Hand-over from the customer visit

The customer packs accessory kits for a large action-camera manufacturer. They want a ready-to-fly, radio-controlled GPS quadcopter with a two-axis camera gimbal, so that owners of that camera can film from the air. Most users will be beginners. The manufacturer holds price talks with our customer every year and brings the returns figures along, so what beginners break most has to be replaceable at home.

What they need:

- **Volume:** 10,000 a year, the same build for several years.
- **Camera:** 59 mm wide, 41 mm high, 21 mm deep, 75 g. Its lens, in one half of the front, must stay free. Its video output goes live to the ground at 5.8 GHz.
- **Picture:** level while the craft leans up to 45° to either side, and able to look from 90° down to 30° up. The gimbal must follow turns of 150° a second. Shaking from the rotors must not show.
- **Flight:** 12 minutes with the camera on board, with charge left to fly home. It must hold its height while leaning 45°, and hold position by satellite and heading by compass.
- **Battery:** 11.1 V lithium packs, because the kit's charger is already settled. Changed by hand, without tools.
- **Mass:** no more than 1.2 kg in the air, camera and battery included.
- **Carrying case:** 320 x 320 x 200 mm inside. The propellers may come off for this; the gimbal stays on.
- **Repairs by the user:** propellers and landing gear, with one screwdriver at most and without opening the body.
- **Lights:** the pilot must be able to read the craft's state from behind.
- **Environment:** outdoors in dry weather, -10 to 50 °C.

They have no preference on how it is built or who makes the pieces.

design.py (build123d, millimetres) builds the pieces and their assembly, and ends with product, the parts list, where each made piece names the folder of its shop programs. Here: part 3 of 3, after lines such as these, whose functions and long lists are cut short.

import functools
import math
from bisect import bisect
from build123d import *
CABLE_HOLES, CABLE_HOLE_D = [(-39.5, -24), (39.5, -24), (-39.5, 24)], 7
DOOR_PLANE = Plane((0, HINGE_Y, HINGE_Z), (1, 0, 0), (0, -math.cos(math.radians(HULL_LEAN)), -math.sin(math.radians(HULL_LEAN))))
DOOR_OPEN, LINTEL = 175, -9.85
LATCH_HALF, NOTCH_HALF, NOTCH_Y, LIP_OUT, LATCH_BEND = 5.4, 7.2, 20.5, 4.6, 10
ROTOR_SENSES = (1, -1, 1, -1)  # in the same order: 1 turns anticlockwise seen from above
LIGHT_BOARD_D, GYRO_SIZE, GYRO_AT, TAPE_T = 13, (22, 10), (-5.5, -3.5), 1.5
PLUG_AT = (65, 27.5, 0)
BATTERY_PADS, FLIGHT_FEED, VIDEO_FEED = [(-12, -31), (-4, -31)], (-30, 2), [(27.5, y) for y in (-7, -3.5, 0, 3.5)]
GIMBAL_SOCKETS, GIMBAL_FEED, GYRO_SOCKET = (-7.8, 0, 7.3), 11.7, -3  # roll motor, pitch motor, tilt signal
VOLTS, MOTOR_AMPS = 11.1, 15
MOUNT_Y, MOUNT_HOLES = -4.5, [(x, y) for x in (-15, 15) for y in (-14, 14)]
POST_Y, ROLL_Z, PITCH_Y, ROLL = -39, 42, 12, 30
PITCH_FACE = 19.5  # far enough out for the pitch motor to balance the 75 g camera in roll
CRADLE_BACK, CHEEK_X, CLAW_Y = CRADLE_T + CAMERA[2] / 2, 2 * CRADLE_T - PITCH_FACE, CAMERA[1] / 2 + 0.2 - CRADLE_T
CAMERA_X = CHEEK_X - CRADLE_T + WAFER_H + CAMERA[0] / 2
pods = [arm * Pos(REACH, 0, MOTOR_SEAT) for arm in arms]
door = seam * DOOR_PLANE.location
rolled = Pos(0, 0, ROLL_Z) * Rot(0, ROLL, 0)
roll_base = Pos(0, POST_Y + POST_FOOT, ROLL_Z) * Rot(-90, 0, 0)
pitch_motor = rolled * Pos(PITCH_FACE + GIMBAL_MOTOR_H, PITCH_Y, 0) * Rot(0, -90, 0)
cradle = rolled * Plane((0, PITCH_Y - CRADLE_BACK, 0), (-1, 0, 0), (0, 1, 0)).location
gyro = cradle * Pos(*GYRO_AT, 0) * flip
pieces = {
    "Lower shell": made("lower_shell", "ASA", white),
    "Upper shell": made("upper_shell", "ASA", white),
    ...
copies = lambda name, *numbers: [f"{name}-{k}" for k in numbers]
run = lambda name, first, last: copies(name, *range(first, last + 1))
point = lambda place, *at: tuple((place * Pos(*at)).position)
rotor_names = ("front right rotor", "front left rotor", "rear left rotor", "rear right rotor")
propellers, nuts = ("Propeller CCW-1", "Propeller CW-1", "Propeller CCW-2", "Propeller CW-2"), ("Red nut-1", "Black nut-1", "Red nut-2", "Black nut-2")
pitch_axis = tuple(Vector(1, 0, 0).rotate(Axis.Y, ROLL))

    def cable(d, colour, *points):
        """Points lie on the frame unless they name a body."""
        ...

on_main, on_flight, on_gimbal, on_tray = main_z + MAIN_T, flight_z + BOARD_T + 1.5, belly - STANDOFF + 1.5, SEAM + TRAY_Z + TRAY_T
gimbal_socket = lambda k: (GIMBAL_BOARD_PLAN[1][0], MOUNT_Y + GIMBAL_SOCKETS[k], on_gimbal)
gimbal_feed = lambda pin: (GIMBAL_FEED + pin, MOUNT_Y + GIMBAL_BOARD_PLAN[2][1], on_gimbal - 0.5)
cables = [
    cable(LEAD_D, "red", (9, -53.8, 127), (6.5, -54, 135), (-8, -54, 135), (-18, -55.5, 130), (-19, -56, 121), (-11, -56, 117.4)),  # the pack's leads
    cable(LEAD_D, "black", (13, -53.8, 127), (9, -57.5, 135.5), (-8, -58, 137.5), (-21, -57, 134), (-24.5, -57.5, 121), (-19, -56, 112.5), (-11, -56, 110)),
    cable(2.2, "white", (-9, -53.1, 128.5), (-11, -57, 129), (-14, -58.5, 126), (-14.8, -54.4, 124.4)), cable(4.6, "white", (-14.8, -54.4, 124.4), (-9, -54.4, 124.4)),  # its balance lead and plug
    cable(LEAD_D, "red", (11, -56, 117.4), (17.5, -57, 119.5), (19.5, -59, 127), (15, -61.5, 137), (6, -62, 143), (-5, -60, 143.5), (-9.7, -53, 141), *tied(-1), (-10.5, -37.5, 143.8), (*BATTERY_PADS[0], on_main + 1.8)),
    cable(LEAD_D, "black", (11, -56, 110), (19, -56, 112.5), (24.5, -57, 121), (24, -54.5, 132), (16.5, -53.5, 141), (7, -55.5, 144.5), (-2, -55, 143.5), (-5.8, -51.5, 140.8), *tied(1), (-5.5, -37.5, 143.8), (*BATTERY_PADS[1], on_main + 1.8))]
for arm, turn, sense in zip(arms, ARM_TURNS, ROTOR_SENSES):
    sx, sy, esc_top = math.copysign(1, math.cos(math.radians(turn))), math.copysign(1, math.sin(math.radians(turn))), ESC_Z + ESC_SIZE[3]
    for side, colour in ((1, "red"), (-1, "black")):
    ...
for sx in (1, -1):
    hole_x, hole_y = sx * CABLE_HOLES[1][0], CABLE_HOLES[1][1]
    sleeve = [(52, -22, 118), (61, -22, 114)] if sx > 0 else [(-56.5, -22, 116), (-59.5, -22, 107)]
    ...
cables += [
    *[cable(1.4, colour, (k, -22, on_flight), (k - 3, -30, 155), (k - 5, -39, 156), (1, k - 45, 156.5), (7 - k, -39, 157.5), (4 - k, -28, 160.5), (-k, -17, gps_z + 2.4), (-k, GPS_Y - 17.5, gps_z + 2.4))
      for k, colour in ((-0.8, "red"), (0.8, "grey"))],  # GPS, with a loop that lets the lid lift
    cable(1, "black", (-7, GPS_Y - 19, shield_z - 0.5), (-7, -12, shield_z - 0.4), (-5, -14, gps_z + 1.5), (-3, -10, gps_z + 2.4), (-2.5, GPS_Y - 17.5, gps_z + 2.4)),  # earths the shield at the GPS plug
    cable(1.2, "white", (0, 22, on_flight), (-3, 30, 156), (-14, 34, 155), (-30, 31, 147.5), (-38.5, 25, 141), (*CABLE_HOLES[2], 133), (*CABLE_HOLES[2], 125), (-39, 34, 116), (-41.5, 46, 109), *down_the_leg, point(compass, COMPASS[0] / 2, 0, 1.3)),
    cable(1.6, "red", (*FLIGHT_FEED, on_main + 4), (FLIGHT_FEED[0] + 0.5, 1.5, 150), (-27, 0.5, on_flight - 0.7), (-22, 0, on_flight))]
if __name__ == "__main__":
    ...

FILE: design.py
    for k, (colour, loop) in enumerate((
            ("red", [(40, -33, 115), (43.5, -44, 98), (40, -48, 92.5), (34, -50, 89.8), (28, -49, 89.8), (25.5, -44.5, 94.5), (22, -43, 96.5)]),  # video transmitter
            ("black", [(43, -31, 115), (45.5, -40, 104), (43.5, -45, 97.5), (36, -46, 93), (29, -44, 92.5), (26, -41, 95.5), (22, -40, 96.5)]),
            ("red", [(39, -17, 116), (34, 2, 107), (26.5, 21, 99), (18.5, 30, 96), (11.5, 29, 96), gimbal_feed(-1)]),  # gimbal board
            ("black", [(40.5, -17, 115), (35, 2, 105.5), (26.5, 18, 97.5), (19.5, 27.5, 96), (14, 27.5, 96), gimbal_feed(1)]))):
        x, y = CABLE_HOLES[1][0] + (-1.6, -0.2)[k % 2], CABLE_HOLES[1][1] + (-1.6, -0.2)[k // 2]
        cables.append(cable(1.2, colour, (*VIDEO_FEED[k], on_main + 0.6), (28.6 + 1.3 * (k % 2), -13, 145.5 + 1.3 * (k // 2)), (33.5 + 1.3 * (k % 2), -21.5 + 1.3 * (k % 2), 143.6 + 1.6 * (k // 2)), (x, y, 135), (x, y, 125), *loop))
    camera_sleeve = [(57, -58.5, 91), (64.3, -62, 81)]

    cables += [
        cable(1.1, "white", (22, 0, on_flight), (29, -3, 153), (36, -17, 147), (40, -25, 136), (41, -25.3, 125), (42.5, -19, 114), (38, -6, 102), (29, 3, 96.5), gimbal_socket(2)),  # tilt signal
        cable(1, "black", (22, -37.5, 96.5), (27, -38.3, 95), (31, -41, 91.5), (39, -42, 92.5), (46, -43, 98), (47.8, -45.5, 103.5), (50, -50.5, 103), (55.6, -54.5, 96), camera_sleeve[0]), cable(2.6, "black", *camera_sleeve),  # camera's lead
        cable(1, "black", camera_sleeve[1], (66, -58, 76), (58.5, -35, 50.5), (57.5, -28, 41.5), (47.5, -10, 27), (37, 8, 18.5), (32, 12, 11.5), (26, 11.5, 2.5), (30, 9.5, 0.8), (43, 18, 1), (PLUG_AT[0] - 8.5, PLUG_AT[1], 2.2)),
        cable(1.5, "black", gimbal_socket(0), (25, -10, 93), (26, -8, 84), (19, -12, 77), (12, -21, 76), (11.3, -23, 69), (8.3, -24, 67), (3.5, -26, 71), (0.5, -28.5, 67), (1, -29.5, 58), (4, -33, 54.6)),  # roll motor
        cable(1.5, "black", gimbal_socket(1), (26.5, -4, 93), (27, -4, 83), (18, -10, 75), (11, -19, 75), (10.5, -20.5, 69), (7.5, -21.5, 67.3), (3.5, -23.5, 70), (3.5, -26, 60),
              *(("roll", point(rolled, *at)) for at in ((9, -27, 13), (19, -25, 10), (28, -19, 10), (PITCH_FACE + 14, -9, 10), (PITCH_FACE + 13, PITCH_Y - 11, 7))))]  # pitch motor
    gyro_plug = [(-32.5, 2, 94), (-32.5, -6, 93.5)]
    cables.append(cable(4.6, "black", *gyro_plug))
    for k, colour in enumerate(("red", "black")):  # gyro board: behind the camera's swing, with slack for both axes
        cables += [
            cable(1.2, colour, (-19, MOUNT_Y + GYRO_SOCKET - 1 + 2 * k, on_gimbal), (-25 + k, -5 + k, 96), (-24.5 + k, 4, 96), (-29, 8 + k, 95), gyro_plug[0]),
            cable(1.2, colour, gyro_plug[1], (-34.5 + k, -11, 91), (-37.5 + 2.5 * k, -14, 84), (-36.5 + 3 * k, -14, 70 + k), (-31.5 + 2.5 * k, -15, 63.5 + 3 * k),
                  *(("roll", point(rolled, x + k, 1.3 * k - 17.3, z + 2 * k)) for x, z in ((-26, 5), (-16, 4), (-11, 0), (-14, -5), (-19, -5))),
                  ("pitch", point(gyro, GYRO_SIZE[0] / 2 + 10, 2 - 2 * k, 6)), ("pitch", point(gyro, GYRO_SIZE[0] / 2 - 1, 1 - 2 * k, 4)))]

    up, down, aft, fore, left, right = [0, 0, 1], [0, 0, -1], [0, -1, 0], [0, 1, 0], [-1, 0, 0], [1, 0, 0]
    inboard = [-v for v in pitch_axis]
    put = lambda names, way, travel=30: {"put": names if isinstance(names, list) else [names], "from": way, "travel": travel}
    flight_unit = lambda k: [f"Motor {part}-{k}" for part in ("base", "stator", "can", "cap", "clip")] + copies("Motor bearing", 2 * k - 1, 2 * k)
    gimbal_unit = lambda k: [f"Gimbal motor {part}-{k}" for part in ("base", "stator", "bell", "clip")] + copies("Gimbal motor bearing", 2 * k - 1, 2 * k)
    order = [
        {"put": ["Lower shell-1"]},
        put(run("Insert", 1, 8), down, 10),
        *[put(flight_unit(k), up) for k in (1, 2, 3, 4)],
        put(run("Motor screw", 1, 16), down, 15),
        put("Battery pad-1", aft, 10),
        put("Tray-1", up),
        put(["Main board-1", *run("Speed controller", 1, 4)], up),  # soldered to their leads on the bench, and laid in as one harness
        put(run("Board screw", 1, 8), up, 15),
        put(run("Tray screw", 1, 4), up),
        {"put": ["Cable tie-1"], "in_place": "threaded"},
        put(run("Cushion", 1, 4), up, 15),
        put("Flight board-1", up, 15),
        put("Barometer cap-1", up, 10),
        put(run("Receiver", 1, 2), up),
        *[{"group": f"light {k}", "steps": [{"put": [f"Status lens-{k}"]}, put(f"Light board-{k}", fore, 10)]} for k in (1, 2)],
        *[put(f"@light {k}", up, 20) for k in (1, 2)],
        {"group": "lid", "steps": [{"put": ["Upper shell-1"]}, put("GPS module-1", down, 40), put("GPS film-1", down, 40), put("GPS shield-1", down, 40), put(run("Board screw", 9, 12), down, 40)]},
        put("@lid", up, 60),
        put(run("Shell screw", 1, 14), down),
        put(run("Tip screw", 1, 5), down, 45),
        put(run("Skid", 1, 2), down, 15),
        put(run("Skid screw", 1, 4), down, 15),
        put("Compass-1", right, 12),
        put(run("Standoff", 1, 8), down, 10),
        put(["Video transmitter-1", "Antenna socket-1"], down, 15),
        put(run("Mount screw", 1, 4), down, 10),
        put("Gimbal board-1", down, 15),
        put(run("Standoff", 9, 11) + ["Mount screw-5"], down, 10),
        {"group": "mount", "steps": [{"put": ["Top plate-1"]}, put("Pillar-1", down, 10), put("Pillar screw-1", up, 10)]},
        put("@mount", down, 15),
        put(run("Mount screw", 6, 8), down, 10),
        put(run("Damper", 1, 4), down, 15),
        {"group": "gimbal", "steps": [
            {"put": ["Roll arm-1"]}, put(gimbal_unit(1), aft, 20), put(run("Gimbal screw", 7, 10), fore, 10),
            put(gimbal_unit(2), inboard, 20), put(run("Gimbal screw", 11, 14), list(pitch_axis), 10),
            put("Cradle-1", inboard, 20), put(run("Cradle screw", 1, 4), inboard, 10), put("Strap-1", inboard, 35), put("Gyro tape-1", aft, 8), put("Gyro board-1", aft, 8),
            put("Gimbal post-1", aft, 15), put(run("Gimbal screw", 1, 4), aft, 10), put("Hanger-1", up), put(run("Gimbal screw", 5, 6), aft, 10),
            put("Low plate-1", up, 10), put("Hanger washer-1", up, 10), put("Hanger screw-1", up, 10)]},
        put("@gimbal", down, 12),
        put("Pillar washer-1", down, 6),
        put("Pillar screw-2", down, 8),
        put(["Antenna plug-1", "Antenna-1"], left, 8),
        {"put": ["Cable tape-1"], "in_place": "wound"},
        put("Camera plug-1", up, 10),
        *[{"group": name, "steps": [{"put": [propellers[k]]}, put(nuts[k], up, 10)]} for k, name in enumerate(rotor_names)],
        *[put(f"@{name}", up, 20) for name in rotor_names],  # spun on by the blades
        put(["Battery-1", "Battery plug-1"], aft, 165),
        {"put": ["Power plug-1"], "path": [[7.5, 0, 0], [0, -30, 0]]},  # it waits on the tray's shelf under the hood, and is mated outside the door
        put("Battery door-1", list(DOOR_PLANE.z_dir)),
        put("Door pin-1", right, 15),
        put("Door pin-2", left, 15)]

    product = {
        "name": "GPS quadcopter with two-axis camera gimbal",
        "yearly": 10000,
        "pieces": pieces,
        "bodies": {
            "frame": ["Lower shell-1"],
            **{name: [f"Motor {part}-{k + 1}" for part in ("can", "cap", "clip")] + [propellers[k], nuts[k]] for k, name in enumerate(rotor_names)},
            "roll": ["Gimbal motor bell-1", "Gimbal motor clip-1", "Roll arm-1", "Gimbal motor base-2", "Gimbal motor stator-2", *run("Gimbal motor bearing", 3, 4), *run("Gimbal screw", 7, 14)],
            "pitch": ["Gimbal motor bell-2", "Gimbal motor clip-2", "Cradle-1", "Strap-1", "Gyro tape-1", "Gyro board-1", *run("Cradle screw", 1, 4)],
            "door": ["Battery door-1", *run("Door pin", 1, 2)]},
        "joins": [
            *[[name, "Lower shell-1", "press"] for name in run("Insert", 1, 8)],  # the inserts go in hot
            *[[name, "Battery door-1", "press"] for name in run("Door pin", 1, 2)],
            *[[nut, prop, "press"] for nut, prop in zip(nuts, propellers)],
            *[[name, "Tray-1", "glue"] for name in run("Receiver", 1, 2)],  # on double-sided tape
            *[[f"Light board-{k}", f"Status lens-{k}", "glue"] for k in (1, 2)],
            *[[name, plate, "snap"] for name in run("Damper", 1, 4) for plate in ("Top plate-1", "Low plate-1")],
            ["Strap-1", "Cradle-1", "clamp"],  # an elastic band that grips the claws by its own stretch
            ["Gyro tape-1", "Cradle-1", "glue"], ["Gyro board-1", "Gyro tape-1", "glue"], ["Cable tape-1", "Skid-1", "glue"],  # self-adhesive
            *[[name, board, "glue"] for name in run("Cushion", 1, 4) for board in ("Main board-1", "Flight board-1")],
            ["Barometer cap-1", "Flight board-1", "glue"], ["Battery pad-1", "Lower shell-1", "glue"], ["Compass-1", "Skid-2", "glue"],
            ["Cable tie-1", "Tray-1", "tie"],
            ["Power plug-1", "Battery plug-1", "press"]],  # held by its spring contacts and parted by hand
        "joints": [
            *[{"name": name, "type": "hinge", "on": "frame", "moves": name, "at": point(pod, 0, 0, 10), "axis": [0, 0, sense]} for name, pod, sense in zip(rotor_names, pods, ROTOR_SENSES)],
            {"name": "gimbal roll", "type": "hinge", "on": "frame", "moves": "roll", "at": point(roll_base, 0, 0, 6), "axis": fore, "range": [-45 - ROLL, 45 - ROLL]},
            {"name": "gimbal pitch", "type": "hinge", "on": "roll", "moves": "pitch", "at": point(pitch_motor, 0, 0, 6), "axis": pitch_axis, "range": [-90, 30]},
            {"name": "door", "type": "hinge", "on": "frame", "moves": "door", "at": point(door, 0, 0, 0), "axis": right, "range": [0, DOOR_OPEN], "after": {"latch": LATCH_BEND}, "holds_by": ["Battery door-1", "Lower shell-1"]}],
        "limbs": [{"name": "latch", "of": "Battery door-1", "box": [[-6, 25, -7.4], [6, 32.5, 5]], "at": point(door, 0, 27, -7.4), "axis": right, "range": [0, LATCH_BEND]}],
        "stops": [{"joint": "door", "at": angle, "between": ["Battery door-1", "Lower shell-1"]} for angle in (0, DOOR_OPEN)],
        "drives": [
            *[{"joint": name, "by": [f"Motor stator-{k + 1}", f"Motor can-{k + 1}"], "rated": 0.08, "peak": 0.12, "speed": 60000} for k, name in enumerate(rotor_names)],
            *[{"joint": name, "by": [f"Gimbal motor stator-{k}", f"Gimbal motor bell-{k}"], "rated": 0.02, "peak": 0.028, "speed": 200} for k, name in ((1, "gimbal roll"), (2, "gimbal pitch"))]],
        "tools": [{"on": "Cradle-1", "at": point(cradle, CAMERA_X, 0, CRADLE_BACK), "payload_kg": 0.075}],
        "balances": True,  # it flies; without power it stands on its skids
        "cables": cables,
        "order": order,
        "show": [
            {"move": {**{name: 720 for name in rotor_names}, "gimbal roll": -ROLL}, "seconds": 1.2},
            {"move": {**{name: 2160 for name in rotor_names}, "gimbal pitch": -90}, "seconds": 1.4, "steady": True},
            {"move": {**{name: 3600 for name in rotor_names}, "gimbal pitch": 25, "gimbal roll": -ROLL - 35}, "seconds": 1.4, "steady": True},
            {"move": {**{name: 5040 for name in rotor_names}, "gimbal pitch": -30, "gimbal roll": 5}, "seconds": 1.4, "steady": True},
            {"move": {**{name: 5760 for name in rotor_names}, "gimbal pitch": 0, "gimbal roll": -ROLL}, "seconds": 1}],
        "spec": {"grams": 980, "volts": VOLTS, "watts": 200, "run_hours": 0.2, "use": "outdoor", "celsius": [-10, 50]}}
